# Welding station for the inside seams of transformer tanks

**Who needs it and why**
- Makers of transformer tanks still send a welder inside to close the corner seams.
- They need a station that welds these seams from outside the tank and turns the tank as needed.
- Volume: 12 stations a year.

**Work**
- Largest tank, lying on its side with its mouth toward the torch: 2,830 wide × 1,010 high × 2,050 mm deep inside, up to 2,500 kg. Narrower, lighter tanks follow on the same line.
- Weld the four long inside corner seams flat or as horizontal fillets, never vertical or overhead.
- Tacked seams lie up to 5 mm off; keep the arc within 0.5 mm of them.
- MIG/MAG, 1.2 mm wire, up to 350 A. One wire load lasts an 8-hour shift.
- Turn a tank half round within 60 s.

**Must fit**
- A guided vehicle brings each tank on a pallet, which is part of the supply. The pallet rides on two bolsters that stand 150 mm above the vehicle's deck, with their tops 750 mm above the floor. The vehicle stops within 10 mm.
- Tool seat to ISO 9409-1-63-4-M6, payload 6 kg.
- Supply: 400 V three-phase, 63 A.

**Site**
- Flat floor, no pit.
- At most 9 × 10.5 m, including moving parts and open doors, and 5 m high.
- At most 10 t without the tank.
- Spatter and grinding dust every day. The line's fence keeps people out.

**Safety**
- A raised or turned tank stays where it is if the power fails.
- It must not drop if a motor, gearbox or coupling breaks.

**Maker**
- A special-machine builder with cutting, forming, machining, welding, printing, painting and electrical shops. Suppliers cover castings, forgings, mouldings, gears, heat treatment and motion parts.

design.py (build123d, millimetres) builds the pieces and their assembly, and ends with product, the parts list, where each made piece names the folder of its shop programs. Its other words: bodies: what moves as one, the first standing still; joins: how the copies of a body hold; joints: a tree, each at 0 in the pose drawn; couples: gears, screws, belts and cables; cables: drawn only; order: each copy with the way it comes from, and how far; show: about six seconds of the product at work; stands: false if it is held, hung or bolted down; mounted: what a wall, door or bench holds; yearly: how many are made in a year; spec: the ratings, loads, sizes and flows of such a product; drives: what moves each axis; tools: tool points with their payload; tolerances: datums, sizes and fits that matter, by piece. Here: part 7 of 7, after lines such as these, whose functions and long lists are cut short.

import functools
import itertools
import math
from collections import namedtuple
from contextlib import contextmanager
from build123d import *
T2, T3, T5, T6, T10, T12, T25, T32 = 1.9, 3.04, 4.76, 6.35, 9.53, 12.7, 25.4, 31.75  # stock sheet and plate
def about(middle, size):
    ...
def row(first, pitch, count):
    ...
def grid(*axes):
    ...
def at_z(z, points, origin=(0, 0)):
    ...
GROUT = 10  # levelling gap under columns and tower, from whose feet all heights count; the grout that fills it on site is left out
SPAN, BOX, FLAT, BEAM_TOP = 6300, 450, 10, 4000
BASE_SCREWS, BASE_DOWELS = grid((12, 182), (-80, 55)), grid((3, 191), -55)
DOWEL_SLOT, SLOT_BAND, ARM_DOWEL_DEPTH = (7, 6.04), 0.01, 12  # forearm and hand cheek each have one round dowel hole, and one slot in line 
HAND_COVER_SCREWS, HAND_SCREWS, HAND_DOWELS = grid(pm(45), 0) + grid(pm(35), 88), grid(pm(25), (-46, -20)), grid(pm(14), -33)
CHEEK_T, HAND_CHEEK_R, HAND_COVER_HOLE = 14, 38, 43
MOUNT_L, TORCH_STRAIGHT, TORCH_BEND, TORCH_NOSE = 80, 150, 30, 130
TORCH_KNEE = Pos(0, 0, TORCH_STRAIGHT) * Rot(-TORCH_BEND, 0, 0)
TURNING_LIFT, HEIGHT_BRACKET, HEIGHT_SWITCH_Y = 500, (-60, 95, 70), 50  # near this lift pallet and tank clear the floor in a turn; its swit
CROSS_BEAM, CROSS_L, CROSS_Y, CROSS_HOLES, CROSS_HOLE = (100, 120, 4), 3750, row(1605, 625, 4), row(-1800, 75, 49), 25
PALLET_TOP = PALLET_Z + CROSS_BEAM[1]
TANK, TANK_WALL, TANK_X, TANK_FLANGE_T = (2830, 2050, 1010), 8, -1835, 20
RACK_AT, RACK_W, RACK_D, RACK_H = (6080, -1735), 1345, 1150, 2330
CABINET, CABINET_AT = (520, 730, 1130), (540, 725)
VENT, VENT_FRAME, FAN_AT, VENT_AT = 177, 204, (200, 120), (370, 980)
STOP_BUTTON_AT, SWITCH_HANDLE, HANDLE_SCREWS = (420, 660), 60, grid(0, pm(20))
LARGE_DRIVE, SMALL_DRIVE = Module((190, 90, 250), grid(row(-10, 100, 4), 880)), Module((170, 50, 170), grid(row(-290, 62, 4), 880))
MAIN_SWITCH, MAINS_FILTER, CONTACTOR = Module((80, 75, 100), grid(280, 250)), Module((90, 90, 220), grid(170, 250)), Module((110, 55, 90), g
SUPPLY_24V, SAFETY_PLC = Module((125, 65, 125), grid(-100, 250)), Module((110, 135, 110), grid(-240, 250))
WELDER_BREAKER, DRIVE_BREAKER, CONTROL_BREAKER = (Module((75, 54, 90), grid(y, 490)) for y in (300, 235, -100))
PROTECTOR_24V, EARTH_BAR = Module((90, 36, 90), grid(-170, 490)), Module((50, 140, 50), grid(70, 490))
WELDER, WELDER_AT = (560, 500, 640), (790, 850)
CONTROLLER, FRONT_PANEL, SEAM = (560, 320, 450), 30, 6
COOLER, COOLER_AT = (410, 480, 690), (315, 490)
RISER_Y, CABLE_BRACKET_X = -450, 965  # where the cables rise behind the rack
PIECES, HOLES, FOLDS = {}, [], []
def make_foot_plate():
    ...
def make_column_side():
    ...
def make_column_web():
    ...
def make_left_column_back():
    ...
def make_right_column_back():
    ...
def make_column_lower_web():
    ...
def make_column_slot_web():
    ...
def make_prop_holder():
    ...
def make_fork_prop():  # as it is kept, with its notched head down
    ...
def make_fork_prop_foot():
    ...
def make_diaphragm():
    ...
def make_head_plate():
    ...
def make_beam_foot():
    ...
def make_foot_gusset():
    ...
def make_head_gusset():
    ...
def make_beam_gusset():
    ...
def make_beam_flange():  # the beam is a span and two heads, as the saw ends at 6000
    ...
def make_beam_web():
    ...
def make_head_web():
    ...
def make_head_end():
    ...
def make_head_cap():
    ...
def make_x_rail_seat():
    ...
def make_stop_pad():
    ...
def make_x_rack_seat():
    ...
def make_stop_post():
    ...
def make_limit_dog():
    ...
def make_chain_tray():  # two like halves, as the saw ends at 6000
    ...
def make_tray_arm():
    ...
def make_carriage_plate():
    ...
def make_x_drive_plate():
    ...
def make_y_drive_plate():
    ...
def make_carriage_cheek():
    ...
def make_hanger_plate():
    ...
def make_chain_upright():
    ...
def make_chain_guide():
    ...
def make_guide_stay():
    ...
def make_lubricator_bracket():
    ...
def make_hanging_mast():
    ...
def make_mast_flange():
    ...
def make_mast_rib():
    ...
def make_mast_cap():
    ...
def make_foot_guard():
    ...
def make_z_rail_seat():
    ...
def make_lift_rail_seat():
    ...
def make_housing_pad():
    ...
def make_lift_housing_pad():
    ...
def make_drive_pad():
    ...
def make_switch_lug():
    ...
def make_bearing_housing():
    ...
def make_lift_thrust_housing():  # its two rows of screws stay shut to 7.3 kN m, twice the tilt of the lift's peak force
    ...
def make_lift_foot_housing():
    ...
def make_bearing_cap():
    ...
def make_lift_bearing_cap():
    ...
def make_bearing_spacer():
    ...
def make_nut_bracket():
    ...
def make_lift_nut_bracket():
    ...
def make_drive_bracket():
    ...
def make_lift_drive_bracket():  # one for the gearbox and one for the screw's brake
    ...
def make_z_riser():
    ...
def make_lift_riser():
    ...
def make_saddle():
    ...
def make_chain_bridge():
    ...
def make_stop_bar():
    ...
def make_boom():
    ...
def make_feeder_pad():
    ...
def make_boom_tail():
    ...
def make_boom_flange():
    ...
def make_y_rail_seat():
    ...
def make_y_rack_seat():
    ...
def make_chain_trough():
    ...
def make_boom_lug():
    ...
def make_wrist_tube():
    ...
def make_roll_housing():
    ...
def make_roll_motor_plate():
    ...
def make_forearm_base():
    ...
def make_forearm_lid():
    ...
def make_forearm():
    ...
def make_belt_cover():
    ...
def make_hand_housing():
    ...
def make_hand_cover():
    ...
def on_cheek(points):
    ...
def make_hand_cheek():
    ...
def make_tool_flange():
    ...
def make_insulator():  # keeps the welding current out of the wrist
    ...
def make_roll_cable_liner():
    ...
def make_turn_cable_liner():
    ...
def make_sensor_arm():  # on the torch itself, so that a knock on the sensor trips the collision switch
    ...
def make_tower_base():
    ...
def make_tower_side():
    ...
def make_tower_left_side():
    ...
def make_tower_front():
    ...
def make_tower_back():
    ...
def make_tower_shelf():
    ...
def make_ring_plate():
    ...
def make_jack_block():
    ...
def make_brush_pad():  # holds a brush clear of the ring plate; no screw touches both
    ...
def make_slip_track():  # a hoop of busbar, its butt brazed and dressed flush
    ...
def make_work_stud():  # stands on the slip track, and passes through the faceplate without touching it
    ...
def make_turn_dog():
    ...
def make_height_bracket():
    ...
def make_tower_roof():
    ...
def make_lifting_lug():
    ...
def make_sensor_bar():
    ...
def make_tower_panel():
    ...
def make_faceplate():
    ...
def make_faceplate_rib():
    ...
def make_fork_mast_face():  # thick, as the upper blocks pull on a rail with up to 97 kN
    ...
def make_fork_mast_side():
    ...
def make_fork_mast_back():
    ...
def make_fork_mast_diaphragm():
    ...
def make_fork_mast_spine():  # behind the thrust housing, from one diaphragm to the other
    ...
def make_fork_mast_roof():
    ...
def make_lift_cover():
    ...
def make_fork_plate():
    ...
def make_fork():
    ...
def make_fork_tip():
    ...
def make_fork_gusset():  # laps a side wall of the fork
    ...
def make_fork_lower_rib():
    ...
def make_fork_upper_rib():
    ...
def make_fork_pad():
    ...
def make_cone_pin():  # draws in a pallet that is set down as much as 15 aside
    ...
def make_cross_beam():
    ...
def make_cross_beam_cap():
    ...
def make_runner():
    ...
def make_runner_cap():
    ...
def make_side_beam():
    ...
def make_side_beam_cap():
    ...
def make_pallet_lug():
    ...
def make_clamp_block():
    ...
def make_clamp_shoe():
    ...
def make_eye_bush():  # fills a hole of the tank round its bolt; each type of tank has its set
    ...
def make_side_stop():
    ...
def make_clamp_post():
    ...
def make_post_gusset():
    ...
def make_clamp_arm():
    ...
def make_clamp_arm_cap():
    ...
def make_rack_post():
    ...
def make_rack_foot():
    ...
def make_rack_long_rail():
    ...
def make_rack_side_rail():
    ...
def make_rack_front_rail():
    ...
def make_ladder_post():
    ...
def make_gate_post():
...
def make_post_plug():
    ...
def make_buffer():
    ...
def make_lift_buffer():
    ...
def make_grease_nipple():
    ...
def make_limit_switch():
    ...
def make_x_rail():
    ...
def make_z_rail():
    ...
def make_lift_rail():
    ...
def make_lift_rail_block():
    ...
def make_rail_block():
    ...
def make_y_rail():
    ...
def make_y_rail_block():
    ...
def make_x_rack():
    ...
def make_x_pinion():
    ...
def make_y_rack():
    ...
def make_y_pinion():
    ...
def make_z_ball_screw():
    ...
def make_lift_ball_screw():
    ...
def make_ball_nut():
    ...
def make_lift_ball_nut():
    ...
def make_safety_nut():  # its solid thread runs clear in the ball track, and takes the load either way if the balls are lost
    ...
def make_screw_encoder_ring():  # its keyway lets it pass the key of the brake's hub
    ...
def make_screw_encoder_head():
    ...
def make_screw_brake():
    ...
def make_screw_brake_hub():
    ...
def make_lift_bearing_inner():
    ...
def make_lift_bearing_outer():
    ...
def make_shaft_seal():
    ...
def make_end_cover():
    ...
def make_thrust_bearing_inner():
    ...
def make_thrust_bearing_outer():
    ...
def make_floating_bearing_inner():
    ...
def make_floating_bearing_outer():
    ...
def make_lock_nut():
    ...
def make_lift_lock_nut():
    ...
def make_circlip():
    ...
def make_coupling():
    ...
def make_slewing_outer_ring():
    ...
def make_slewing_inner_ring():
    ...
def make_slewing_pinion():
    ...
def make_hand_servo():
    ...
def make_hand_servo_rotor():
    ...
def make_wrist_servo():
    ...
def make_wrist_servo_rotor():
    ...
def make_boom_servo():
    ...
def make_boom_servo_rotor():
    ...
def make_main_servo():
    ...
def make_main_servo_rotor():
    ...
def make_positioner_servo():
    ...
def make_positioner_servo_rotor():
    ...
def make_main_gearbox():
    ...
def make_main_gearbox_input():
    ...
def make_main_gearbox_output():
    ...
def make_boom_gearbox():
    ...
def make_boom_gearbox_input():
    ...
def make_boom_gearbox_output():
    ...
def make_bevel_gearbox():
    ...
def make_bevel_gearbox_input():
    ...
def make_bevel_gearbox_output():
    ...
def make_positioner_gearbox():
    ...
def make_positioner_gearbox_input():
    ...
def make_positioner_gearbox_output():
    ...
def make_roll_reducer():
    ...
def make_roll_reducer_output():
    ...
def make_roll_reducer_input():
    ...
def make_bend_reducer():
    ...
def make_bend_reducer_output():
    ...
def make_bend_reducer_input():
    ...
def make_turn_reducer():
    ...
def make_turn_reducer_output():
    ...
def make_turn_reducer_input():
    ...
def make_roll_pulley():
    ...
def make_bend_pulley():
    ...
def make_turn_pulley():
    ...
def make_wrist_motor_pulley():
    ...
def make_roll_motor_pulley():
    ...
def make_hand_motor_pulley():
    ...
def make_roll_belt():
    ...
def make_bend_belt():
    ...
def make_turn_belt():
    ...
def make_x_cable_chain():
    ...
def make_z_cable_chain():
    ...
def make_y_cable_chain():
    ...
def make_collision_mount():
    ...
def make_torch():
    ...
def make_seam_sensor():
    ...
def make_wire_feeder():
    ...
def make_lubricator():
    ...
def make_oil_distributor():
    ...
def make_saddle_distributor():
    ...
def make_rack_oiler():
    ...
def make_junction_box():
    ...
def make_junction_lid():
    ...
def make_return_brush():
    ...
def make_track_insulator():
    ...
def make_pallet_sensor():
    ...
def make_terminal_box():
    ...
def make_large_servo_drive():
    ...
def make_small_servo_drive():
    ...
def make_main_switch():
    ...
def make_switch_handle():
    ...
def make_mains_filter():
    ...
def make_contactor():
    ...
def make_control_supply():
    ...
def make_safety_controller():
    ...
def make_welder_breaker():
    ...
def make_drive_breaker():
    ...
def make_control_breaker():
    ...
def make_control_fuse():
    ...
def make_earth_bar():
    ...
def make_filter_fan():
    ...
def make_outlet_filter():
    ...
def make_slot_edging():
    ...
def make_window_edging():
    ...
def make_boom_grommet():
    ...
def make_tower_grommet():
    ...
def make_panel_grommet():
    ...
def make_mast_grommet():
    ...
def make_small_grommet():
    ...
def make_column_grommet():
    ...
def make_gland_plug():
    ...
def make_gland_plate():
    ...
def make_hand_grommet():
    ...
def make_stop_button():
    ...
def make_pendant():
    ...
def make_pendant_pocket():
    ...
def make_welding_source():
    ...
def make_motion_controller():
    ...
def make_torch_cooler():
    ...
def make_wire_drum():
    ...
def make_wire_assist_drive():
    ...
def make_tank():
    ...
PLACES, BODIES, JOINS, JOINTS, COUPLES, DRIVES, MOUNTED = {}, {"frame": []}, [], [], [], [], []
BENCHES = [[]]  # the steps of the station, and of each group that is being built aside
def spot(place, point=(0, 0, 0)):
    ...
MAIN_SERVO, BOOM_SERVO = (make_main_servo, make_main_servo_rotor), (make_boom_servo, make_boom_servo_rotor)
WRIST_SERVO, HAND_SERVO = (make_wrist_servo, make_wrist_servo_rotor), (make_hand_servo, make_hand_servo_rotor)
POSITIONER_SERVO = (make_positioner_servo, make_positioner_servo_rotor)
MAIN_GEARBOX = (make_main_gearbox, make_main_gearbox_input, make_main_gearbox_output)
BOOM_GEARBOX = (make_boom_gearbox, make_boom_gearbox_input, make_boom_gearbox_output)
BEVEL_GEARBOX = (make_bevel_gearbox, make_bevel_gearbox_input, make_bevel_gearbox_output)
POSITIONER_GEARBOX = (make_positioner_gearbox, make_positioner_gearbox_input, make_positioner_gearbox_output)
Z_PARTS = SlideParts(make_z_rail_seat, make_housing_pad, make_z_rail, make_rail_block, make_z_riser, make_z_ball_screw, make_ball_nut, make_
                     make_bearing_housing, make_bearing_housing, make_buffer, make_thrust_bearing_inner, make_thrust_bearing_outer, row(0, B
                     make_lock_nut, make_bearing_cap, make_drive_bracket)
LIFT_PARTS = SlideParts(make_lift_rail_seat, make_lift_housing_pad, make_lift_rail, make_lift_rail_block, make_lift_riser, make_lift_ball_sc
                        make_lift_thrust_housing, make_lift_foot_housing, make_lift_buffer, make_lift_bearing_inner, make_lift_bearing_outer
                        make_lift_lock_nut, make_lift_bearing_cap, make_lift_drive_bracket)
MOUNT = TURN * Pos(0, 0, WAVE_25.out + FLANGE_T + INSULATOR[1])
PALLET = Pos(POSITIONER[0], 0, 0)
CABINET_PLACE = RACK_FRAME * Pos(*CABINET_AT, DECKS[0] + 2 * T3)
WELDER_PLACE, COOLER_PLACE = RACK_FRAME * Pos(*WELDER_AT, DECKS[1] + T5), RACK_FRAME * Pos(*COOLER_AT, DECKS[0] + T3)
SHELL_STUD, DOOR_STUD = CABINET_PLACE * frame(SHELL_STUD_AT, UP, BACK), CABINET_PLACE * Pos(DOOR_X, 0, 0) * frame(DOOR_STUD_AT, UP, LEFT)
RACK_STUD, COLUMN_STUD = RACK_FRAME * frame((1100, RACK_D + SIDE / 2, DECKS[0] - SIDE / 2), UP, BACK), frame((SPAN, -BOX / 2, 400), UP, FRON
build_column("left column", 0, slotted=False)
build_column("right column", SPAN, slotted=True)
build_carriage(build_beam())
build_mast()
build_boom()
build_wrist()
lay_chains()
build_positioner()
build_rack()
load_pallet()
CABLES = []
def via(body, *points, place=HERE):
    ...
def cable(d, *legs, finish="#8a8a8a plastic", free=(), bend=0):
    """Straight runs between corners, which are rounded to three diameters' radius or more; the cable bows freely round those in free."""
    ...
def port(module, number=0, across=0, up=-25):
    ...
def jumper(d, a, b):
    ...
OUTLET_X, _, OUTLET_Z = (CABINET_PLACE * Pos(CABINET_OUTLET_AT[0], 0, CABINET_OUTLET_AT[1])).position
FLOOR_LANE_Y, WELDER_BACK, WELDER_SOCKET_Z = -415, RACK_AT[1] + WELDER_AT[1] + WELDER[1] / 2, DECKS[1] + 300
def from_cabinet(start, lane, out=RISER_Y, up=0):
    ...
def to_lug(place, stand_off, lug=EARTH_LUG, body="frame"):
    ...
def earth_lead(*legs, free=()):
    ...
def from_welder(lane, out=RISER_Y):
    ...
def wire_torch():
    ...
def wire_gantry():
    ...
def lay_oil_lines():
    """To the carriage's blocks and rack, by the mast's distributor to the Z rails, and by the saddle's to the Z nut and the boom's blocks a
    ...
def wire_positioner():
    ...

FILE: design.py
def wire_rack():
    cable(22, from_cabinet(port(MAIN_SWITCH, across=-20), -35, RISER_Y - 60), via("frame", (OUTLET_X - 35, RISER_Y - 60, -GROUT)))  # mains, from a duct in the floor
    cable(8, from_welder(-150, RISER_Y - 100), via("frame", (OUTLET_X - 150, RISER_Y - 100, -GROUT)))  # shielding gas, from the same duct
    for k, breaker in enumerate((WELDER_BREAKER, DRIVE_BREAKER, CONTROL_BREAKER)):
        jumper(10, port(MAIN_SWITCH, across=20 - 20 * k, up=25), port(breaker, up=-20))
    mains = [(DRIVE_BREAKER, 0), (MAINS_FILTER, 0), (CONTACTOR, 0), (CONTACTOR, 1)] + [(module, k) for module in (LARGE_DRIVE, SMALL_DRIVE) for k in (3, 2, 1, 0)]
    for a, b in zip(mains, mains[1:]):
        jumper(8, port(*a, across=-10, up=25), port(*b, across=10, up=-10))
    for a, b in zip([(SAFETY_PLC, 0), *mains[:3:-1]], mains[:3:-1]):  # 24 V, fieldbus and safe torque off
        jumper(5, port(*a, across=10, up=38), port(*b, across=-10, up=50))
    jumper(6, port(CONTROL_BREAKER, across=12, up=20), port(SUPPLY_24V, across=12, up=-40))
    jumper(6, port(SUPPLY_24V, up=0), port(PROTECTOR_24V, up=-20))
    jumper(6, port(PROTECTOR_24V, up=0), port(SAFETY_PLC, across=50, up=0))
    feed, (x, z) = port(PROTECTOR_24V, up=20), FAN_AT
    cable(4, via("frame", feed, (x + 30, *feed[1:]), (x + 30, feed[1], z), (x + 30, CABINET[1] / 2 + T2 - 90, z), place=CABINET_PLACE), finish="black plastic")
    ways = [port(EARTH_BAR, across=across, up=0) for across in row(-50, 20, 6)]
    jumper(6, ways[5], port(MAIN_SWITCH, across=-20, up=-10))  # the supply's earth core
    jumper(6, ways[4], port(MAINS_FILTER, up=70))  # and on with the phases to each drive
    earth_lead(via("frame", ways[0], (250, *ways[0][1:]), place=CABINET_PLACE), to_lug(SHELL_STUD, 90))
    bow = via("frame", (480, -290, 520), place=CABINET_PLACE)  # the door's lead crosses at its hinges
    earth_lead(via("frame", ways[3], (250, *ways[3][1:]), (330, -250, 520), (470, -250, 520), (480, -120, 500), (490, -120, 420), place=CABINET_PLACE), bow, to_lug(DOOR_STUD, 30, body="cabinet door"), free=bow)
    earth_lead(from_cabinet(ways[1], -49, RISER_Y - 70, 4), to_lug(RACK_STUD, 200))
    earth_lead(from_cabinet(ways[2], -49, RISER_Y + 40, -4), via("frame", (SPAN, RISER_Y + 40, 750)), to_lug(COLUMN_STUD, 200))
    cable(6, from_cabinet(port(SAFETY_PLC, across=-57, up=5), -21, RISER_Y - 90, -6), via("frame", (OUTLET_X - 21, RISER_Y - 90, -GROUT)))  # to the line's gates and light curtain
    for k in (0, 1):  # coils
        jumper(4, port(SAFETY_PLC, across=40 + 10 * k, up=-35 + 15 * k), port(CONTACTOR, k, -10))
    inner, (x, z) = port(SAFETY_PLC, across=-40, up=25), STOP_BUTTON_AT
    cable(6, via("frame", *grid(x, (-CABINET[1] / 2 - T2, -325), z), (280, -325, z), (280, *inner[1:]), inner, place=CABINET_PLACE))
    cable(18, from_cabinet(port(WELDER_BREAKER, up=15), 99), from_welder(99)[::-1])
    back = WELDER_BACK - WELDER[1] + CONTROLLER[1]
    cable(6, from_cabinet(port(SAFETY_PLC, across=25), -21), via("frame", *grid(OUTLET_X - 21, (RISER_Y, back), RACK_H + 100)))  # the controller's 24 V and fieldbus
    cable(6, via("frame", (-100, CONTROLLER[1] - WELDER[1] / 2, WELDER[2] + 100), (-100, 180, WELDER[2] + 100), (-100, 180, WELDER[2]), place=WELDER_PLACE))
    for d, k in ((12, 0), (12, 1), (8, 2)):  # the cooler's flow, return and supply
        cable(d, from_welder(-360 + 40 * k, RISER_Y - 70), via("frame", *grid(100 + 40 * k, (725, COOLER[1] / 2), 500), place=COOLER_PLACE))


wire_torch()
wire_gantry()
lay_oil_lines()
wire_positioner()
wire_rack()

if __name__ == "__main__":
    assembly = Compound(children=[
        *[place * make_foot_plate() for place in PLACES["Foot plate"]],  # Foot plate
        *[place * make_left_column_back() for place in PLACES["Left column back"]],  # Left column back
        *[place * make_diaphragm() for place in PLACES["Diaphragm"]],  # Diaphragm
        *[place * make_column_side() for place in PLACES["Column side"]],  # Column side
        *[place * make_column_web() for place in PLACES["Column web"]],  # Column web
        *[place * make_head_plate() for place in PLACES["Head plate"]],  # Head plate
        *[place * make_foot_gusset() for place in PLACES["Foot gusset"]],  # Foot gusset
        *[place * make_head_gusset() for place in PLACES["Head gusset"]],  # Head gusset
        *[place * make_dowel() for place in PLACES["Dowel"]],  # Dowel
        *[place * make_large_nut() for place in PLACES["Large nut"]],  # Large nut
        *[place * make_bolt(20, 70) for place in PLACES["Bolt M20x70"]],  # Bolt M20x70
        *[place * make_column_anchor_bolt() for place in PLACES["Column anchor bolt"]],  # Column anchor bolt
        *[place * make_stop_button() for place in PLACES["Stop button"]],  # Stop button
        *[place * make_prop_holder() for place in PLACES["Prop holder"]],  # Prop holder
        *[place * make_fork_prop() for place in PLACES["Fork prop"]],  # Fork prop
        *[place * make_fork_prop_foot() for place in PLACES["Fork prop foot"]],  # Fork prop foot

        *[place * make_screw(4, 10) for place in PLACES["Screw M4x10"]],  # Screw M4x10
        *[place * make_right_column_back() for place in PLACES["Right column back"]],  # Right column back
        *[place * make_column_lower_web() for place in PLACES["Column lower web"]],  # Column lower web
        *[place * make_column_slot_web() for place in PLACES["Column slot web"]],  # Column slot web
        *[place * make_slot_edging() for place in PLACES["Slot edging"]],  # Slot edging
        *[place * make_earth_stud() for place in PLACES["Earth stud"]],  # Earth stud
        *[place * make_earth_lug() for place in PLACES["Earth lug"]],  # Earth lug
        *[place * make_nut() for place in PLACES["Nut"]],  # Nut
        *[place * make_column_grommet() for place in PLACES["Column grommet"]],  # Column grommet
        *[place * make_pendant_pocket() for place in PLACES["Pendant pocket"]],  # Pendant pocket
        *[place * make_screw(6, 10) for place in PLACES["Screw M6x10"]],  # Screw M6x10
        *[place * make_pendant() for place in PLACES["Pendant"]],  # Pendant
        *[place * make_beam_flange() for place in PLACES["Beam flange"]],  # Beam flange
        *[place * make_beam_web() for place in PLACES["Beam web"]],  # Beam web
        *[place * make_head_web() for place in PLACES["Head web"]],  # Head web
        *[place * make_head_end() for place in PLACES["Head end"]],  # Head end
        *[place * make_beam_foot() for place in PLACES["Beam foot"]],  # Beam foot
        *[place * make_head_cap() for place in PLACES["Head cap"]],  # Head cap
        *[place * make_beam_gusset() for place in PLACES["Beam gusset"]],  # Beam gusset
        *[place * make_tray_arm() for place in PLACES["Tray arm"]],  # Tray arm
        *[place * make_window_edging() for place in PLACES["Window edging"]],  # Window edging
        *[place * make_chain_tray() for place in PLACES["Chain tray"]],  # Chain tray
        *[place * make_x_rail_seat() for place in PLACES["X rail seat"]],  # X rail seat
        *[place * make_stop_pad() for place in PLACES["Stop pad"]],  # Stop pad
        *[place * make_x_rack_seat() for place in PLACES["X rack seat"]],  # X rack seat
        *[place * make_limit_dog() for place in PLACES["Limit dog"]],  # Limit dog
        *[place * make_bolt(20, 50) for place in PLACES["Bolt M20x50"]],  # Bolt M20x50
        *[place * make_x_rail() for place in PLACES["X rail"]],  # X rail
        *[place * make_screw(8, 30) for place in PLACES["Screw M8x30"]],  # Screw M8x30
        *[place * make_x_rack() for place in PLACES["X rack"]],  # X rack
        *[place * make_screw(8, 35) for place in PLACES["Screw M8x35"]],  # Screw M8x35
        *[place * make_rack_dowel() for place in PLACES["Rack dowel"]],  # Rack dowel
        *[place * make_rail_block() for place in PLACES["Rail block"]],  # Rail block
        *[place * make_stop_post() for place in PLACES["Stop post"]],  # Stop post
        *[place * make_screw(10, 100) for place in PLACES["Screw M10x100"]],  # Screw M10x100
        *[place * make_buffer() for place in PLACES["Buffer"]],  # Buffer
        *[place * make_carriage_plate() for place in PLACES["Carriage plate"]],  # Carriage plate
        *[place * make_rack_oiler() for place in PLACES["Rack oiler"]],  # Rack oiler
        *[place * make_screw(5, 35) for place in PLACES["Screw M5x35"]],  # Screw M5x35
        *[place * make_screw(10, 40) for place in PLACES["Screw M10x40"]],  # Screw M10x40
        *[place * make_x_drive_plate() for place in PLACES["X drive plate"]],  # X drive plate
        *[place * make_main_gearbox() for place in PLACES["Main gearbox"]],  # Main gearbox
        *[place * make_main_gearbox_input() for place in PLACES["Main gearbox input"]],  # Main gearbox input
        *[place * make_main_gearbox_output() for place in PLACES["Main gearbox output"]],  # Main gearbox output
        *[place * make_screw(8, 25) for place in PLACES["Screw M8x25"]],  # Screw M8x25
        *[place * make_main_servo() for place in PLACES["Main servo"]],  # Main servo
        *[place * make_main_servo_rotor() for place in PLACES["Main servo rotor"]],  # Main servo rotor
        *[place * make_x_pinion() for place in PLACES["X pinion"]],  # X pinion
        *[place * make_end_washer() for place in PLACES["End washer"]],  # End washer
        *[place * make_screw(8, 16) for place in PLACES["Screw M8x16"]],  # Screw M8x16
        *[place * make_screw(10, 30) for place in PLACES["Screw M10x30"]],  # Screw M10x30
        *[place * make_hanger_plate() for place in PLACES["Hanger plate"]],  # Hanger plate
        *[place * make_carriage_cheek() for place in PLACES["Carriage cheek"]],  # Carriage cheek
        *[place * make_screw(12, 45) for place in PLACES["Screw M12x45"]],  # Screw M12x45
        *[place * make_limit_switch() for place in PLACES["Limit switch"]],  # Limit switch
        *[place * make_switch_nut() for place in PLACES["Switch nut"]],  # Switch nut
        *[place * make_lubricator_bracket() for place in PLACES["Lubricator bracket"]],  # Lubricator bracket
        *[place * make_lubricator() for place in PLACES["Lubricator"]],  # Lubricator
        *[place * make_screw(6, 12) for place in PLACES["Screw M6x12"]],  # Screw M6x12
        *[place * make_junction_box() for place in PLACES["Junction box"]],  # Junction box
        *[place * make_screw(5, 12) for place in PLACES["Screw M5x12"]],  # Screw M5x12
        *[place * make_sensor_board() for place in PLACES["Sensor board"]],  # Sensor board
        *[place * make_screw(3, 6) for place in PLACES["Screw M3x6"]],  # Screw M3x6
        *[place * make_junction_lid() for place in PLACES["Junction lid"]],  # Junction lid
        *[place * make_chain_guide() for place in PLACES["Chain guide"]],  # Chain guide
        *[place * make_chain_upright() for place in PLACES["Chain upright"]],  # Chain upright
        *[place * make_guide_stay() for place in PLACES["Guide stay"]],  # Guide stay
        *[place * make_hanging_mast() for place in PLACES["Hanging mast"]],  # Hanging mast
        *[place * make_mast_flange() for place in PLACES["Mast flange"]],  # Mast flange
        *[place * make_mast_cap() for place in PLACES["Mast cap"]],  # Mast cap
        *[place * make_mast_rib() for place in PLACES["Mast rib"]],  # Mast rib
        *[place * make_z_rail_seat() for place in PLACES["Z rail seat"]],  # Z rail seat
        *[place * make_housing_pad() for place in PLACES["Housing pad"]],  # Housing pad
        *[place * make_drive_pad() for place in PLACES["Drive pad"]],  # Drive pad
        *[place * make_switch_lug() for place in PLACES["Switch lug"]],  # Switch lug
        *[place * make_screw(16, 50) for place in PLACES["Screw M16x50"]],  # Screw M16x50
        *[place * make_z_rail() for place in PLACES["Z rail"]],  # Z rail
        *[place * make_z_ball_screw() for place in PLACES["Z ball screw"]],  # Z ball screw
        *[place * make_ball_nut() for place in PLACES["Ball nut"]],  # Ball nut
        *[place * make_nut_bracket() for place in PLACES["Nut bracket"]],  # Nut bracket
        *[place * make_bearing_housing() for place in PLACES["Bearing housing"]],  # Bearing housing
        *[place * make_shaft_seal() for place in PLACES["Shaft seal"]],  # Shaft seal
        *[place * make_thrust_bearing_inner() for place in PLACES["Thrust bearing inner"]],  # Thrust bearing inner
        *[place * make_thrust_bearing_outer() for place in PLACES["Thrust bearing outer"]],  # Thrust bearing outer
        *[place * make_lock_nut() for place in PLACES["Lock nut"]],  # Lock nut
        *[place * make_floating_bearing_inner() for place in PLACES["Floating bearing inner"]],  # Floating bearing inner
        *[place * make_floating_bearing_outer() for place in PLACES["Floating bearing outer"]],  # Floating bearing outer
        *[place * make_circlip() for place in PLACES["Circlip"]],  # Circlip
        *[place * make_bearing_spacer() for place in PLACES["Bearing spacer"]],  # Bearing spacer
        *[place * make_bearing_cap() for place in PLACES["Bearing cap"]],  # Bearing cap
        *[place * make_end_cover() for place in PLACES["End cover"]],  # End cover
        *[place * make_screw(16, 100) for place in PLACES["Screw M16x100"]],  # Screw M16x100
        *[place * make_coupling() for place in PLACES["Coupling"]],  # Coupling
        *[place * make_drive_bracket() for place in PLACES["Drive bracket"]],  # Drive bracket
        *[place * make_bevel_gearbox() for place in PLACES["Bevel gearbox"]],  # Bevel gearbox
        *[place * make_bevel_gearbox_input() for place in PLACES["Bevel gearbox input"]],  # Bevel gearbox input
        *[place * make_bevel_gearbox_output() for place in PLACES["Bevel gearbox output"]],  # Bevel gearbox output
        *[place * make_screw(8, 40) for place in PLACES["Screw M8x40"]],  # Screw M8x40
        *[place * make_screw(12, 100) for place in PLACES["Screw M12x100"]],  # Screw M12x100
        *[place * make_z_riser() for place in PLACES["Z riser"]],  # Z riser
        *[place * make_foot_guard() for place in PLACES["Foot guard"]],  # Foot guard
        *[place * make_oil_distributor() for place in PLACES["Oil distributor"]],  # Oil distributor
        *[place * make_screw(6, 16) for place in PLACES["Screw M6x16"]],  # Screw M6x16
        *[place * make_boom() for place in PLACES["Boom"]],  # Boom
        *[place * make_boom_flange() for place in PLACES["Boom flange"]],  # Boom flange
        *[place * make_boom_tail() for place in PLACES["Boom tail"]],  # Boom tail
        *[place * make_y_rack_seat() for place in PLACES["Y rack seat"]],  # Y rack seat
        *[place * make_y_rail_seat() for place in PLACES["Y rail seat"]],  # Y rail seat
        *[place * make_chain_trough() for place in PLACES["Chain trough"]],  # Chain trough
        *[place * make_boom_lug() for place in PLACES["Boom lug"]],  # Boom lug
        *[place * make_feeder_pad() for place in PLACES["Feeder pad"]],  # Feeder pad
        *[place * make_boom_grommet() for place in PLACES["Boom grommet"]],  # Boom grommet
        *[place * make_small_dowel() for place in PLACES["Small dowel"]],  # Small dowel
        *[place * make_wrist_tube() for place in PLACES["Wrist tube"]],  # Wrist tube
        *[place * make_screw(6, 25) for place in PLACES["Screw M6x25"]],  # Screw M6x25
        *[place * make_y_rail() for place in PLACES["Y rail"]],  # Y rail
        *[place * make_screw(6, 20) for place in PLACES["Screw M6x20"]],  # Screw M6x20
        *[place * make_y_rack() for place in PLACES["Y rack"]],  # Y rack
        *[place * make_y_rail_block() for place in PLACES["Y rail block"]],  # Y rail block
        *[place * make_saddle() for place in PLACES["Saddle"]],  # Saddle
        *[place * make_saddle_distributor() for place in PLACES["Saddle distributor"]],  # Saddle distributor
        *[place * make_screw(5, 25) for place in PLACES["Screw M5x25"]],  # Screw M5x25
        *[place * make_stop_bar() for place in PLACES["Stop bar"]],  # Stop bar
        *[place * make_y_drive_plate() for place in PLACES["Y drive plate"]],  # Y drive plate
        *[place * make_boom_gearbox() for place in PLACES["Boom gearbox"]],  # Boom gearbox
        *[place * make_boom_gearbox_input() for place in PLACES["Boom gearbox input"]],  # Boom gearbox input
        *[place * make_boom_gearbox_output() for place in PLACES["Boom gearbox output"]],  # Boom gearbox output
        *[place * make_boom_servo() for place in PLACES["Boom servo"]],  # Boom servo
        *[place * make_boom_servo_rotor() for place in PLACES["Boom servo rotor"]],  # Boom servo rotor
        *[place * make_y_pinion() for place in PLACES["Y pinion"]],  # Y pinion
        *[place * make_small_end_washer() for place in PLACES["Small end washer"]],  # Small end washer
        *[place * make_chain_bridge() for place in PLACES["Chain bridge"]],  # Chain bridge
        *[place * make_gland_plug() for place in PLACES["Gland plug"]],  # Gland plug
        *[place * make_wire_feeder() for place in PLACES["Wire feeder"]],  # Wire feeder
        *[place * make_roll_housing() for place in PLACES["Roll housing"]],  # Roll housing
        *[place * make_roll_reducer() for place in PLACES["Roll reducer"]],  # Roll reducer
        *[place * make_roll_reducer_output() for place in PLACES["Roll reducer output"]],  # Roll reducer output
        *[place * make_roll_reducer_input() for place in PLACES["Roll reducer input"]],  # Roll reducer input
        *[place * make_screw(4, 20) for place in PLACES["Screw M4x20"]],  # Screw M4x20
        *[place * make_roll_pulley() for place in PLACES["Roll pulley"]],  # Roll pulley
        *[place * make_screw(3, 16) for place in PLACES["Screw M3x16"]],  # Screw M3x16
        *[place * make_spacer() for place in PLACES["Spacer"]],  # Spacer
        *[place * make_roll_motor_plate() for place in PLACES["Roll motor plate"]],  # Roll motor plate
        *[place * make_screw(5, 45) for place in PLACES["Screw M5x45"]],  # Screw M5x45
        *[place * make_wrist_servo() for place in PLACES["Wrist servo"]],  # Wrist servo
        *[place * make_wrist_servo_rotor() for place in PLACES["Wrist servo rotor"]],  # Wrist servo rotor
        *[place * make_roll_motor_pulley() for place in PLACES["Roll motor pulley"]],  # Roll motor pulley
        *[place * make_set_screw() for place in PLACES["Set screw"]],  # Set screw
        *[place * make_roll_belt() for place in PLACES["Roll belt"]],  # Roll belt
        *[place * make_screw(6, 35) for place in PLACES["Screw M6x35"]],  # Screw M6x35
        *[place * make_forearm_base() for place in PLACES["Forearm base"]],  # Forearm base
        *[place * make_screw(4, 16) for place in PLACES["Screw M4x16"]],  # Screw M4x16
        *[place * make_roll_cable_liner() for place in PLACES["Roll cable liner"]],  # Roll cable liner
        *[place * make_forearm() for place in PLACES["Forearm"]],  # Forearm
        *[place * make_bend_reducer() for place in PLACES["Bend reducer"]],  # Bend reducer
        *[place * make_bend_reducer_output() for place in PLACES["Bend reducer output"]],  # Bend reducer output
        *[place * make_bend_reducer_input() for place in PLACES["Bend reducer input"]],  # Bend reducer input
        *[place * make_bend_pulley() for place in PLACES["Bend pulley"]],  # Bend pulley
        *[place * make_wrist_motor_pulley() for place in PLACES["Wrist motor pulley"]],  # Wrist motor pulley
        *[place * make_stop_nut() for place in PLACES["Stop nut"]],  # Stop nut
        *[place * make_bend_belt() for place in PLACES["Bend belt"]],  # Bend belt
        *[place * make_screw(6, 40) for place in PLACES["Screw M6x40"]],  # Screw M6x40
        *[place * make_belt_cover() for place in PLACES["Belt cover"]],  # Belt cover
        *[place * make_forearm_lid() for place in PLACES["Forearm lid"]],  # Forearm lid
        *[place * make_hand_housing() for place in PLACES["Hand housing"]],  # Hand housing
        *[place * make_turn_reducer() for place in PLACES["Turn reducer"]],  # Turn reducer
        *[place * make_turn_reducer_output() for place in PLACES["Turn reducer output"]],  # Turn reducer output
        *[place * make_turn_reducer_input() for place in PLACES["Turn reducer input"]],  # Turn reducer input
        *[place * make_turn_pulley() for place in PLACES["Turn pulley"]],  # Turn pulley
        *[place * make_hand_servo() for place in PLACES["Hand servo"]],  # Hand servo
        *[place * make_hand_servo_rotor() for place in PLACES["Hand servo rotor"]],  # Hand servo rotor
        *[place * make_hand_motor_pulley() for place in PLACES["Hand motor pulley"]],  # Hand motor pulley
        *[place * make_small_stop_nut() for place in PLACES["Small stop nut"]],  # Small stop nut
        *[place * make_turn_belt() for place in PLACES["Turn belt"]],  # Turn belt
        *[place * make_hand_cover() for place in PLACES["Hand cover"]],  # Hand cover
        *[place * make_hand_grommet() for place in PLACES["Hand grommet"]],  # Hand grommet
        *[place * make_hand_cheek() for place in PLACES["Hand cheek"]],  # Hand cheek
        *[place * make_screw(5, 16) for place in PLACES["Screw M5x16"]],  # Screw M5x16
        *[place * make_tool_flange() for place in PLACES["Tool flange"]],  # Tool flange
        *[place * make_screw(3, 12) for place in PLACES["Screw M3x12"]],  # Screw M3x12
        *[place * make_turn_cable_liner() for place in PLACES["Turn cable liner"]],  # Turn cable liner
        *[place * make_insulator() for place in PLACES["Insulator"]],  # Insulator
        *[place * make_washer() for place in PLACES["Washer"]],  # Washer
        *[place * make_collision_mount() for place in PLACES["Collision mount"]],  # Collision mount
        *[place * make_torch() for place in PLACES["Torch"]],  # Torch
        *[place * make_screw(5, 20) for place in PLACES["Screw M5x20"]],  # Screw M5x20
        *[place * make_sensor_arm() for place in PLACES["Sensor arm"]],  # Sensor arm
        *[place * make_seam_sensor() for place in PLACES["Seam sensor"]],  # Seam sensor
        *[place * make_x_cable_chain() for place in PLACES["X cable chain"]],  # X cable chain
        *[place * make_z_cable_chain() for place in PLACES["Z cable chain"]],  # Z cable chain
        *[place * make_y_cable_chain() for place in PLACES["Y cable chain"]],  # Y cable chain
        *[place * make_tower_base() for place in PLACES["Tower base"]],  # Tower base
        *[place * make_tower_left_side() for place in PLACES["Tower left side"]],  # Tower left side
        *[place * make_tower_side() for place in PLACES["Tower side"]],  # Tower side
        *[place * make_tower_front() for place in PLACES["Tower front"]],  # Tower front
        *[place * make_tower_shelf() for place in PLACES["Tower shelf"]],  # Tower shelf
        *[place * make_tower_back() for place in PLACES["Tower back"]],  # Tower back
        *[place * make_ring_plate() for place in PLACES["Ring plate"]],  # Ring plate
        *[place * make_jack_block() for place in PLACES["Jack block"]],  # Jack block
        *[place * make_tower_roof() for place in PLACES["Tower roof"]],  # Tower roof
        *[place * make_lifting_lug() for place in PLACES["Lifting lug"]],  # Lifting lug
        *[place * make_sensor_bar() for place in PLACES["Sensor bar"]],  # Sensor bar
        *[place * make_clinch_nut() for place in PLACES["Clinch nut"]],  # Clinch nut
        *[place * make_tower_grommet() for place in PLACES["Tower grommet"]],  # Tower grommet
        *[place * make_tower_anchor_bolt() for place in PLACES["Tower anchor bolt"]],  # Tower anchor bolt
        *[place * make_pallet_sensor() for place in PLACES["Pallet sensor"]],  # Pallet sensor
        *[place * make_fork_mast_face() for place in PLACES["Fork mast face"]],  # Fork mast face
        *[place * make_fork_mast_side() for place in PLACES["Fork mast side"]],  # Fork mast side
        *[place * make_fork_mast_diaphragm() for place in PLACES["Fork mast diaphragm"]],  # Fork mast diaphragm
        *[place * make_fork_mast_spine() for place in PLACES["Fork mast spine"]],  # Fork mast spine
        *[place * make_fork_mast_back() for place in PLACES["Fork mast back"]],  # Fork mast back
        *[place * make_faceplate() for place in PLACES["Faceplate"]],  # Faceplate
        *[place * make_turn_dog() for place in PLACES["Turn dog"]],  # Turn dog
        *[place * make_fork_mast_roof() for place in PLACES["Fork mast roof"]],  # Fork mast roof
        *[place * make_lift_rail_seat() for place in PLACES["Lift rail seat"]],  # Lift rail seat
        *[place * make_lift_housing_pad() for place in PLACES["Lift housing pad"]],  # Lift housing pad
        *[place * make_height_bracket() for place in PLACES["Height bracket"]],  # Height bracket
        *[place * make_faceplate_rib() for place in PLACES["Faceplate rib"]],  # Faceplate rib
        *[place * make_mast_grommet() for place in PLACES["Mast grommet"]],  # Mast grommet
        *[place * make_small_grommet() for place in PLACES["Small grommet"]],  # Small grommet
        *[place * make_slewing_outer_ring() for place in PLACES["Slewing outer ring"]],  # Slewing outer ring
        *[place * make_slewing_inner_ring() for place in PLACES["Slewing inner ring"]],  # Slewing inner ring
        *[place * make_screw(20, 100) for place in PLACES["Screw M20x100"]],  # Screw M20x100
        *[place * make_track_insulator() for place in PLACES["Track insulator"]],  # Track insulator
        *[place * make_slip_track() for place in PLACES["Slip track"]],  # Slip track
        *[place * make_work_stud() for place in PLACES["Work stud"]],  # Work stud
        *[place * make_screw(12, 25) for place in PLACES["Screw M12x25"]],  # Screw M12x25
        *[place * make_screw(20, 60) for place in PLACES["Screw M20x60"]],  # Screw M20x60
        *[place * make_brush_pad() for place in PLACES["Brush pad"]],  # Brush pad
        *[place * make_return_brush() for place in PLACES["Return brush"]],  # Return brush
        *[place * make_grease_nipple() for place in PLACES["Grease nipple"]],  # Grease nipple
        *[place * make_positioner_gearbox() for place in PLACES["Positioner gearbox"]],  # Positioner gearbox
        *[place * make_positioner_gearbox_input() for place in PLACES["Positioner gearbox input"]],  # Positioner gearbox input
        *[place * make_positioner_gearbox_output() for place in PLACES["Positioner gearbox output"]],  # Positioner gearbox output
        *[place * make_slewing_pinion() for place in PLACES["Slewing pinion"]],  # Slewing pinion
        *[place * make_large_end_washer() for place in PLACES["Large end washer"]],  # Large end washer
        *[place * make_screw(16, 30) for place in PLACES["Screw M16x30"]],  # Screw M16x30
        *[place * make_screw(12, 50) for place in PLACES["Screw M12x50"]],  # Screw M12x50
        *[place * make_positioner_servo() for place in PLACES["Positioner servo"]],  # Positioner servo
        *[place * make_positioner_servo_rotor() for place in PLACES["Positioner servo rotor"]],  # Positioner servo rotor
        *[place * make_screw(12, 40) for place in PLACES["Screw M12x40"]],  # Screw M12x40
        *[place * make_lift_rail() for place in PLACES["Lift rail"]],  # Lift rail
        *[place * make_screw(12, 35) for place in PLACES["Screw M12x35"]],  # Screw M12x35
        *[place * make_lift_rail_block() for place in PLACES["Lift rail block"]],  # Lift rail block
        *[place * make_lift_ball_screw() for place in PLACES["Lift ball screw"]],  # Lift ball screw
        *[place * make_lift_ball_nut() for place in PLACES["Lift ball nut"]],  # Lift ball nut
        *[place * make_safety_nut() for place in PLACES["Safety nut"]],  # Safety nut
        *[place * make_lift_nut_bracket() for place in PLACES["Lift nut bracket"]],  # Lift nut bracket
        *[place * make_screw(10, 60) for place in PLACES["Screw M10x60"]],  # Screw M10x60
        *[place * make_lift_thrust_housing() for place in PLACES["Lift thrust housing"]],  # Lift thrust housing
        *[place * make_lift_buffer() for place in PLACES["Lift buffer"]],  # Lift buffer
        *[place * make_lift_foot_housing() for place in PLACES["Lift foot housing"]],  # Lift foot housing
        *[place * make_lift_bearing_inner() for place in PLACES["Lift bearing inner"]],  # Lift bearing inner
        *[place * make_lift_bearing_outer() for place in PLACES["Lift bearing outer"]],  # Lift bearing outer
        *[place * make_lift_lock_nut() for place in PLACES["Lift lock nut"]],  # Lift lock nut
        *[place * make_lift_bearing_cap() for place in PLACES["Lift bearing cap"]],  # Lift bearing cap
        *[place * make_lift_drive_bracket() for place in PLACES["Lift drive bracket"]],  # Lift drive bracket
        *[place * make_screw_brake() for place in PLACES["Screw brake"]],  # Screw brake
        *[place * make_screw_brake_hub() for place in PLACES["Screw brake hub"]],  # Screw brake hub
        *[place * make_screw_encoder_ring() for place in PLACES["Screw encoder ring"]],  # Screw encoder ring
        *[place * make_screw_encoder_head() for place in PLACES["Screw encoder head"]],  # Screw encoder head
        *[place * make_lift_riser() for place in PLACES["Lift riser"]],  # Lift riser
        *[place * make_fork_plate() for place in PLACES["Fork plate"]],  # Fork plate
        *[place * make_fork() for place in PLACES["Fork"]],  # Fork
        *[place * make_fork_tip() for place in PLACES["Fork tip"]],  # Fork tip
        *[place * make_fork_gusset() for place in PLACES["Fork gusset"]],  # Fork gusset
        *[place * make_fork_pad() for place in PLACES["Fork pad"]],  # Fork pad
        *[place * make_cone_pin() for place in PLACES["Cone pin"]],  # Cone pin
        *[place * make_fork_lower_rib() for place in PLACES["Fork lower rib"]],  # Fork lower rib
        *[place * make_fork_upper_rib() for place in PLACES["Fork upper rib"]],  # Fork upper rib
        *[place * make_lift_cover() for place in PLACES["Lift cover"]],  # Lift cover
        *[place * make_tower_panel() for place in PLACES["Tower panel"]],  # Tower panel
        *[place * make_panel_hinge() for place in PLACES["Panel hinge"]],  # Panel hinge
        *[place * make_panel_hinge_wing() for place in PLACES["Panel hinge wing"]],  # Panel hinge wing
        *[place * make_terminal_box() for place in PLACES["Terminal box"]],  # Terminal box
        *[place * make_panel_grommet() for place in PLACES["Panel grommet"]],  # Panel grommet
        *[place * make_rack_post() for place in PLACES["Rack post"]],  # Rack post
        *[place * make_rack_foot() for place in PLACES["Rack foot"]],  # Rack foot
        *[place * make_rack_side_rail() for place in PLACES["Rack side rail"]],  # Rack side rail
        *[place * make_rack_long_rail() for place in PLACES["Rack long rail"]],  # Rack long rail
        *[place * make_lower_deck() for place in PLACES["Lower deck"]],  # Lower deck
        *[place * make_upper_deck() for place in PLACES["Upper deck"]],  # Upper deck
        *[place * make_cable_bracket() for place in PLACES["Cable bracket"]],  # Cable bracket
        *[place * make_gland_plate() for place in PLACES["Gland plate"]],  # Gland plate
        *[place * make_ladder_post() for place in PLACES["Ladder post"]],  # Ladder post
        *[place * make_gate_post() for place in PLACES["Gate post"]],  # Gate post
        *[place * make_rack_front_rail() for place in PLACES["Rack front rail"]],  # Rack front rail
        *[place * make_rung() for place in PLACES["Rung"]],  # Rung
        *[place * make_handrail_link() for place in PLACES["Handrail link"]],  # Handrail link
        *[place * make_handrail() for place in PLACES["Handrail"]],  # Handrail
        *[place * make_step_rail() for place in PLACES["Step rail"]],  # Step rail
        *[place * make_step_tread() for place in PLACES["Step tread"]],  # Step tread
        *[place * make_post_plug() for place in PLACES["Post plug"]],  # Post plug
        *[place * make_rack_anchor_bolt() for place in PLACES["Rack anchor bolt"]],  # Rack anchor bolt
        *[place * make_welding_source() for place in PLACES["Welding source"]],  # Welding source
        *[place * make_cabinet_shell() for place in PLACES["Cabinet shell"]],  # Cabinet shell
        *[place * make_small_clinch_nut() for place in PLACES["Small clinch nut"]],  # Small clinch nut
        *[place * make_clinch_stud() for place in PLACES["Clinch stud"]],  # Clinch stud
        *[place * make_cabinet_floor() for place in PLACES["Cabinet floor"]],  # Cabinet floor
        *[place * make_cabinet_roof() for place in PLACES["Cabinet roof"]],  # Cabinet roof
        *[place * make_cabinet_rim() for place in PLACES["Cabinet rim"]],  # Cabinet rim
        *[place * make_pillar() for place in PLACES["Pillar"]],  # Pillar
        *[place * make_backplane() for place in PLACES["Backplane"]],  # Backplane
        *[place * make_large_servo_drive() for place in PLACES["Large servo drive"]],  # Large servo drive
        *[place * make_small_servo_drive() for place in PLACES["Small servo drive"]],  # Small servo drive
        *[place * make_main_switch() for place in PLACES["Main switch"]],  # Main switch
        *[place * make_mains_filter() for place in PLACES["Mains filter"]],  # Mains filter
        *[place * make_contactor() for place in PLACES["Contactor"]],  # Contactor
        *[place * make_control_supply() for place in PLACES["Control supply"]],  # Control supply
        *[place * make_safety_controller() for place in PLACES["Safety controller"]],  # Safety controller
        *[place * make_welder_breaker() for place in PLACES["Welder breaker"]],  # Welder breaker
        *[place * make_drive_breaker() for place in PLACES["Drive breaker"]],  # Drive breaker
        *[place * make_control_breaker() for place in PLACES["Control breaker"]],  # Control breaker
        *[place * make_control_fuse() for place in PLACES["Control fuse"]],  # Control fuse
        *[place * make_earth_bar() for place in PLACES["Earth bar"]],  # Earth bar
        *[place * make_filter_fan() for place in PLACES["Filter fan"]],  # Filter fan
        *[place * make_outlet_filter() for place in PLACES["Outlet filter"]],  # Outlet filter
        *[place * make_cabinet_door() for place in PLACES["Cabinet door"]],  # Cabinet door
        *[place * make_door_hinge() for place in PLACES["Door hinge"]],  # Door hinge
        *[place * make_door_hinge_wing() for place in PLACES["Door hinge wing"]],  # Door hinge wing
        *[place * make_switch_handle() for place in PLACES["Switch handle"]],  # Switch handle
        *[place * make_door_gasket() for place in PLACES["Door gasket"]],  # Door gasket
        *[place * make_door_lock() for place in PLACES["Door lock"]],  # Door lock
        *[place * make_door_lock_tongue() for place in PLACES["Door lock tongue"]],  # Door lock tongue
        *[place * make_torch_cooler() for place in PLACES["Torch cooler"]],  # Torch cooler
        *[place * make_motion_controller() for place in PLACES["Motion controller"]],  # Motion controller
        *[place * make_wire_drum() for place in PLACES["Wire drum"]],  # Wire drum
        *[place * make_wire_assist_drive() for place in PLACES["Wire assist drive"]],  # Wire assist drive
        *[place * make_cross_beam() for place in PLACES["Cross beam"]],  # Cross beam
        *[place * make_runner() for place in PLACES["Runner"]],  # Runner
        *[place * make_runner_cap() for place in PLACES["Runner cap"]],  # Runner cap
        *[place * make_clamp_block() for place in PLACES["Clamp block"]],  # Clamp block
        *[place * make_side_beam() for place in PLACES["Side beam"]],  # Side beam
        *[place * make_side_beam_cap() for place in PLACES["Side beam cap"]],  # Side beam cap
        *[place * make_cross_beam_cap() for place in PLACES["Cross beam cap"]],  # Cross beam cap
        *[place * make_side_stop() for place in PLACES["Side stop"]],  # Side stop
        *[place * make_pallet_lug() for place in PLACES["Pallet lug"]],  # Pallet lug
        *[place * make_pallet_lock() for place in PLACES["Pallet lock"]],  # Pallet lock
        *[place * make_pallet_lock_wedge() for place in PLACES["Pallet lock wedge"]],  # Pallet lock wedge
        *[place * make_screw(12, 30) for place in PLACES["Screw M12x30"]],  # Screw M12x30
        *[place * make_tank() for place in PLACES["Tank"]],  # Tank
        *[place * make_tank_bolt() for place in PLACES["Tank bolt"]],  # Tank bolt
        *[place * make_eye_bush() for place in PLACES["Eye bush"]],  # Eye bush
        *[place * make_large_washer() for place in PLACES["Large washer"]],  # Large washer
        *[place * make_clamp_shoe() for place in PLACES["Clamp shoe"]],  # Clamp shoe
        *[place * make_clamp_post() for place in PLACES["Clamp post"]],  # Clamp post
        *[place * make_post_gusset() for place in PLACES["Post gusset"]],  # Post gusset
        *[place * make_clamp_arm() for place in PLACES["Clamp arm"]],  # Clamp arm
        *[place * make_clamp_arm_cap() for place in PLACES["Clamp arm cap"]],  # Clamp arm cap
        *[place * make_bolt(20, 200) for place in PLACES["Bolt M20x200"]],  # Bolt M20x200
        *[place * make_clamping_screw() for place in PLACES["Clamping screw"]],  # Clamping screw
        *[place * make_work_clamp() for place in PLACES["Work clamp"]],  # Work clamp
        *[place * make_work_lug() for place in PLACES["Work lug"]],  # Work lug
        *[place * make_screw(12, 20) for place in PLACES["Screw M12x20"]],  # Screw M12x20
    ])

product = {
    "name": "Transformer tank welding gantry",
    "yearly": 12,
    "pieces": PIECES,
    "bodies": BODIES,
    "joins": JOINS,
    "joints": JOINTS,
    "couples": COUPLES,
    "drives": DRIVES,

    # Supply rails
    #   400 V three-phase, 63 A: floor duct, 5 x 16 mm2 XLPE, Main switch, and from it three breakers.
    #   400 V welding, 40 A: Welder breaker, 4 x 10 mm2, Welding source (28 A at full output), and through its fuse the Torch cooler (3 A).
    #   400 V drives, 32 A: Drive breaker, Mains filter, Contactor-1 and -2 in series, then from drive to drive.
    #   24 V, 20 A: Control breaker, Control supply, Control fuse; for the Filter fan, and by the Safety controller for the Motion controller,
    #     brakes (8.5 A together), coils, switches, sensors, Pendant, Lubricator and Pallet locks (1.7 A each, one after the other).
    #   50 V, 3.2 A: the feed drivers in the Welding source; motor and tachometer cable d 10 to the Wire feeder, d 8 to the Wire assist drive.
    #   Earth: Earth bar, 10 mm2 to a stud each on cabinet, door, rack and gantry, by the Terminal box to the tower, and through the chains
    #     to carriage, saddle, boom, forearm and hand.
    #   Welding, 400 A at 34 V: hose pack to the Wire feeder, torch cable to the Torch; back by Work clamp, 95 mm2, Work stud, Slip track and both Return brushes, 2 x 50 mm2.
    # Motors: one hybrid cable each, with power, brake and absolute encoder, in a keyed plug; each drive switches its motor's brake
    #   X, Z       Main servo-1, -2, 2 kW, 18 A peak         Large servo drive-1, -2       d 14, 2.5 mm2, X chain
    #   Y          Boom servo, 750 W, 7 A peak               Small servo drive-4           d 10, 1 mm2, X and Z chains
    #   W1, W2     Wrist servo-1, -2, 200 W, 3 A peak        Small servo drive-1, -2       d 9, 0.75 mm2, all three chains and the boom
    #   W3         Hand servo, 100 W, 2 A peak               Small servo drive-3           d 9, 0.75 mm2, on through the hollow roll axis
    #   P1         Positioner servo, 3 kW, 28 A peak         Large servo drive-4           d 14, 2.5 mm2, along the floor and up the tower
    #   P2         Main servo-3, 2 kW, 18 A peak             Large servo drive-3           d 14, 2.5 mm2, by the Terminal box and the ring's middle
    # Inputs and outputs of the Safety controller
    #   Limit switch-1 to -4 (X, Z): Sensor board-1, trunk d 8. Limit switch-5, -6 (Y): Sensor board-2, trunk d 8.
    #   Limit switch-7, -8 (P1 at half a turn, and level), -9, -10 (P2), -11 (forks at turning height), Pallet sensor, Screw encoder head, Screw brake and
    #     Pallet lock-1 to -4 (own drivers and end switches, 24 V and fieldbus): Terminal box, trunk d 10. Lubricator: its own lead, d 6.
    #   P1 leaves level only with the forks at turning height and all four locks shut; P2 leaves that height only with P1 level.
    #   The Screw brake closes once the lift's screw and motor differ by a tenth of a turn of the screw.
    #   Gas valve, Collision mount and Seam sensor: signal lead d 6 to the feeder, and on in the torch's cable.
    #   Stop button-1, -2 (columns, lead d 6 each), -3 (tower, by the Terminal box), -4 (cabinet) and the Pendant's (lead d 8), two channels:
    #     each ends the arc, takes the torque off all drives, drops both contactors and lets the brakes close.
    #   Gates and light curtain of the line's fence, which keeps people out of the station's reach, act likewise: lead d 6 into the floor duct.
    "cables": CABLES,
    "tools": [{"on": "Torch-1", "at": spot(MOUNT * Pos(0, 0, MOUNT_L) * TORCH_KNEE, (0, 0, TORCH_NOSE)), "payload_kg": 6},
              {"on": "Cross beam-3", "at": spot(PALLET, (0, CROSS_Y[2], PALLET_TOP + TANK[2] / 2)), "payload_kg": 2500}],  # 3 t with the pallet
    "tolerances": {  # the flanks of the dowel slots, which clear a 6 m6 pin by 0.01 to 0.06
        "Forearm": {"features": [{"at": flank, "place": SLOT_BAND} for flank in at_z(ARM_DOWEL_DEPTH / 2, grid(0, about(0, DOWEL_SLOT[1])), BASE_DOWELS[0])]},
        "Hand cheek": {"features": [{"at": flank, "place": SLOT_BAND} for flank in at_z(CHEEK_T / 2, grid(about(0, DOWEL_SLOT[1]), 0), on_cheek(HAND_DOWELS)[0])]},
    },
    "order": BENCHES[0],
    "show": [
        {"move": {"Y": -2150, "W2": -62, "P2": TURNING_LIFT}, "seconds": 1},  # the boom draws back, and the forks lift the tank
        {"move": {"X": 1606, "Z": 200, "W1": 15, "W3": 90}, "seconds": 0.8},
        {"move": {"Y": 100, "Z": 111}, "seconds": 0.8},  # in to the far end of the left floor seam
        {"move": {"Y": -1790}, "seconds": 1.2, "steady": True},  # weld, the sensor leading
        {"move": {"X": 3474, "Y": -2150, "Z": 400, "W1": -30}, "seconds": 0.7},
        {"move": {"P1": 45, "Z": -300}, "seconds": 0.8},  # the right seam is turned down
        {"move": {"Y": 100, "Z": -478}, "seconds": 0.8},
        {"move": {"Y": -1790}, "seconds": 1.2, "steady": True},  # weld
    ],
    "stands": False,
    "mounted": MOUNTED,
    "spec": {
        "grams": 7250000,
        "volts": 400,
        "mates": [["Tool flange-1", "PCD 63"]],
        "flows": [{"of": "air", "in": spot(CABINET_PLACE, (FAN_AT[0], 260, FAN_AT[1])), "out": spot(CABINET_PLACE, (VENT_AT[0], 325, VENT_AT[1]))}],  # from fan to outlet filter
    },
}
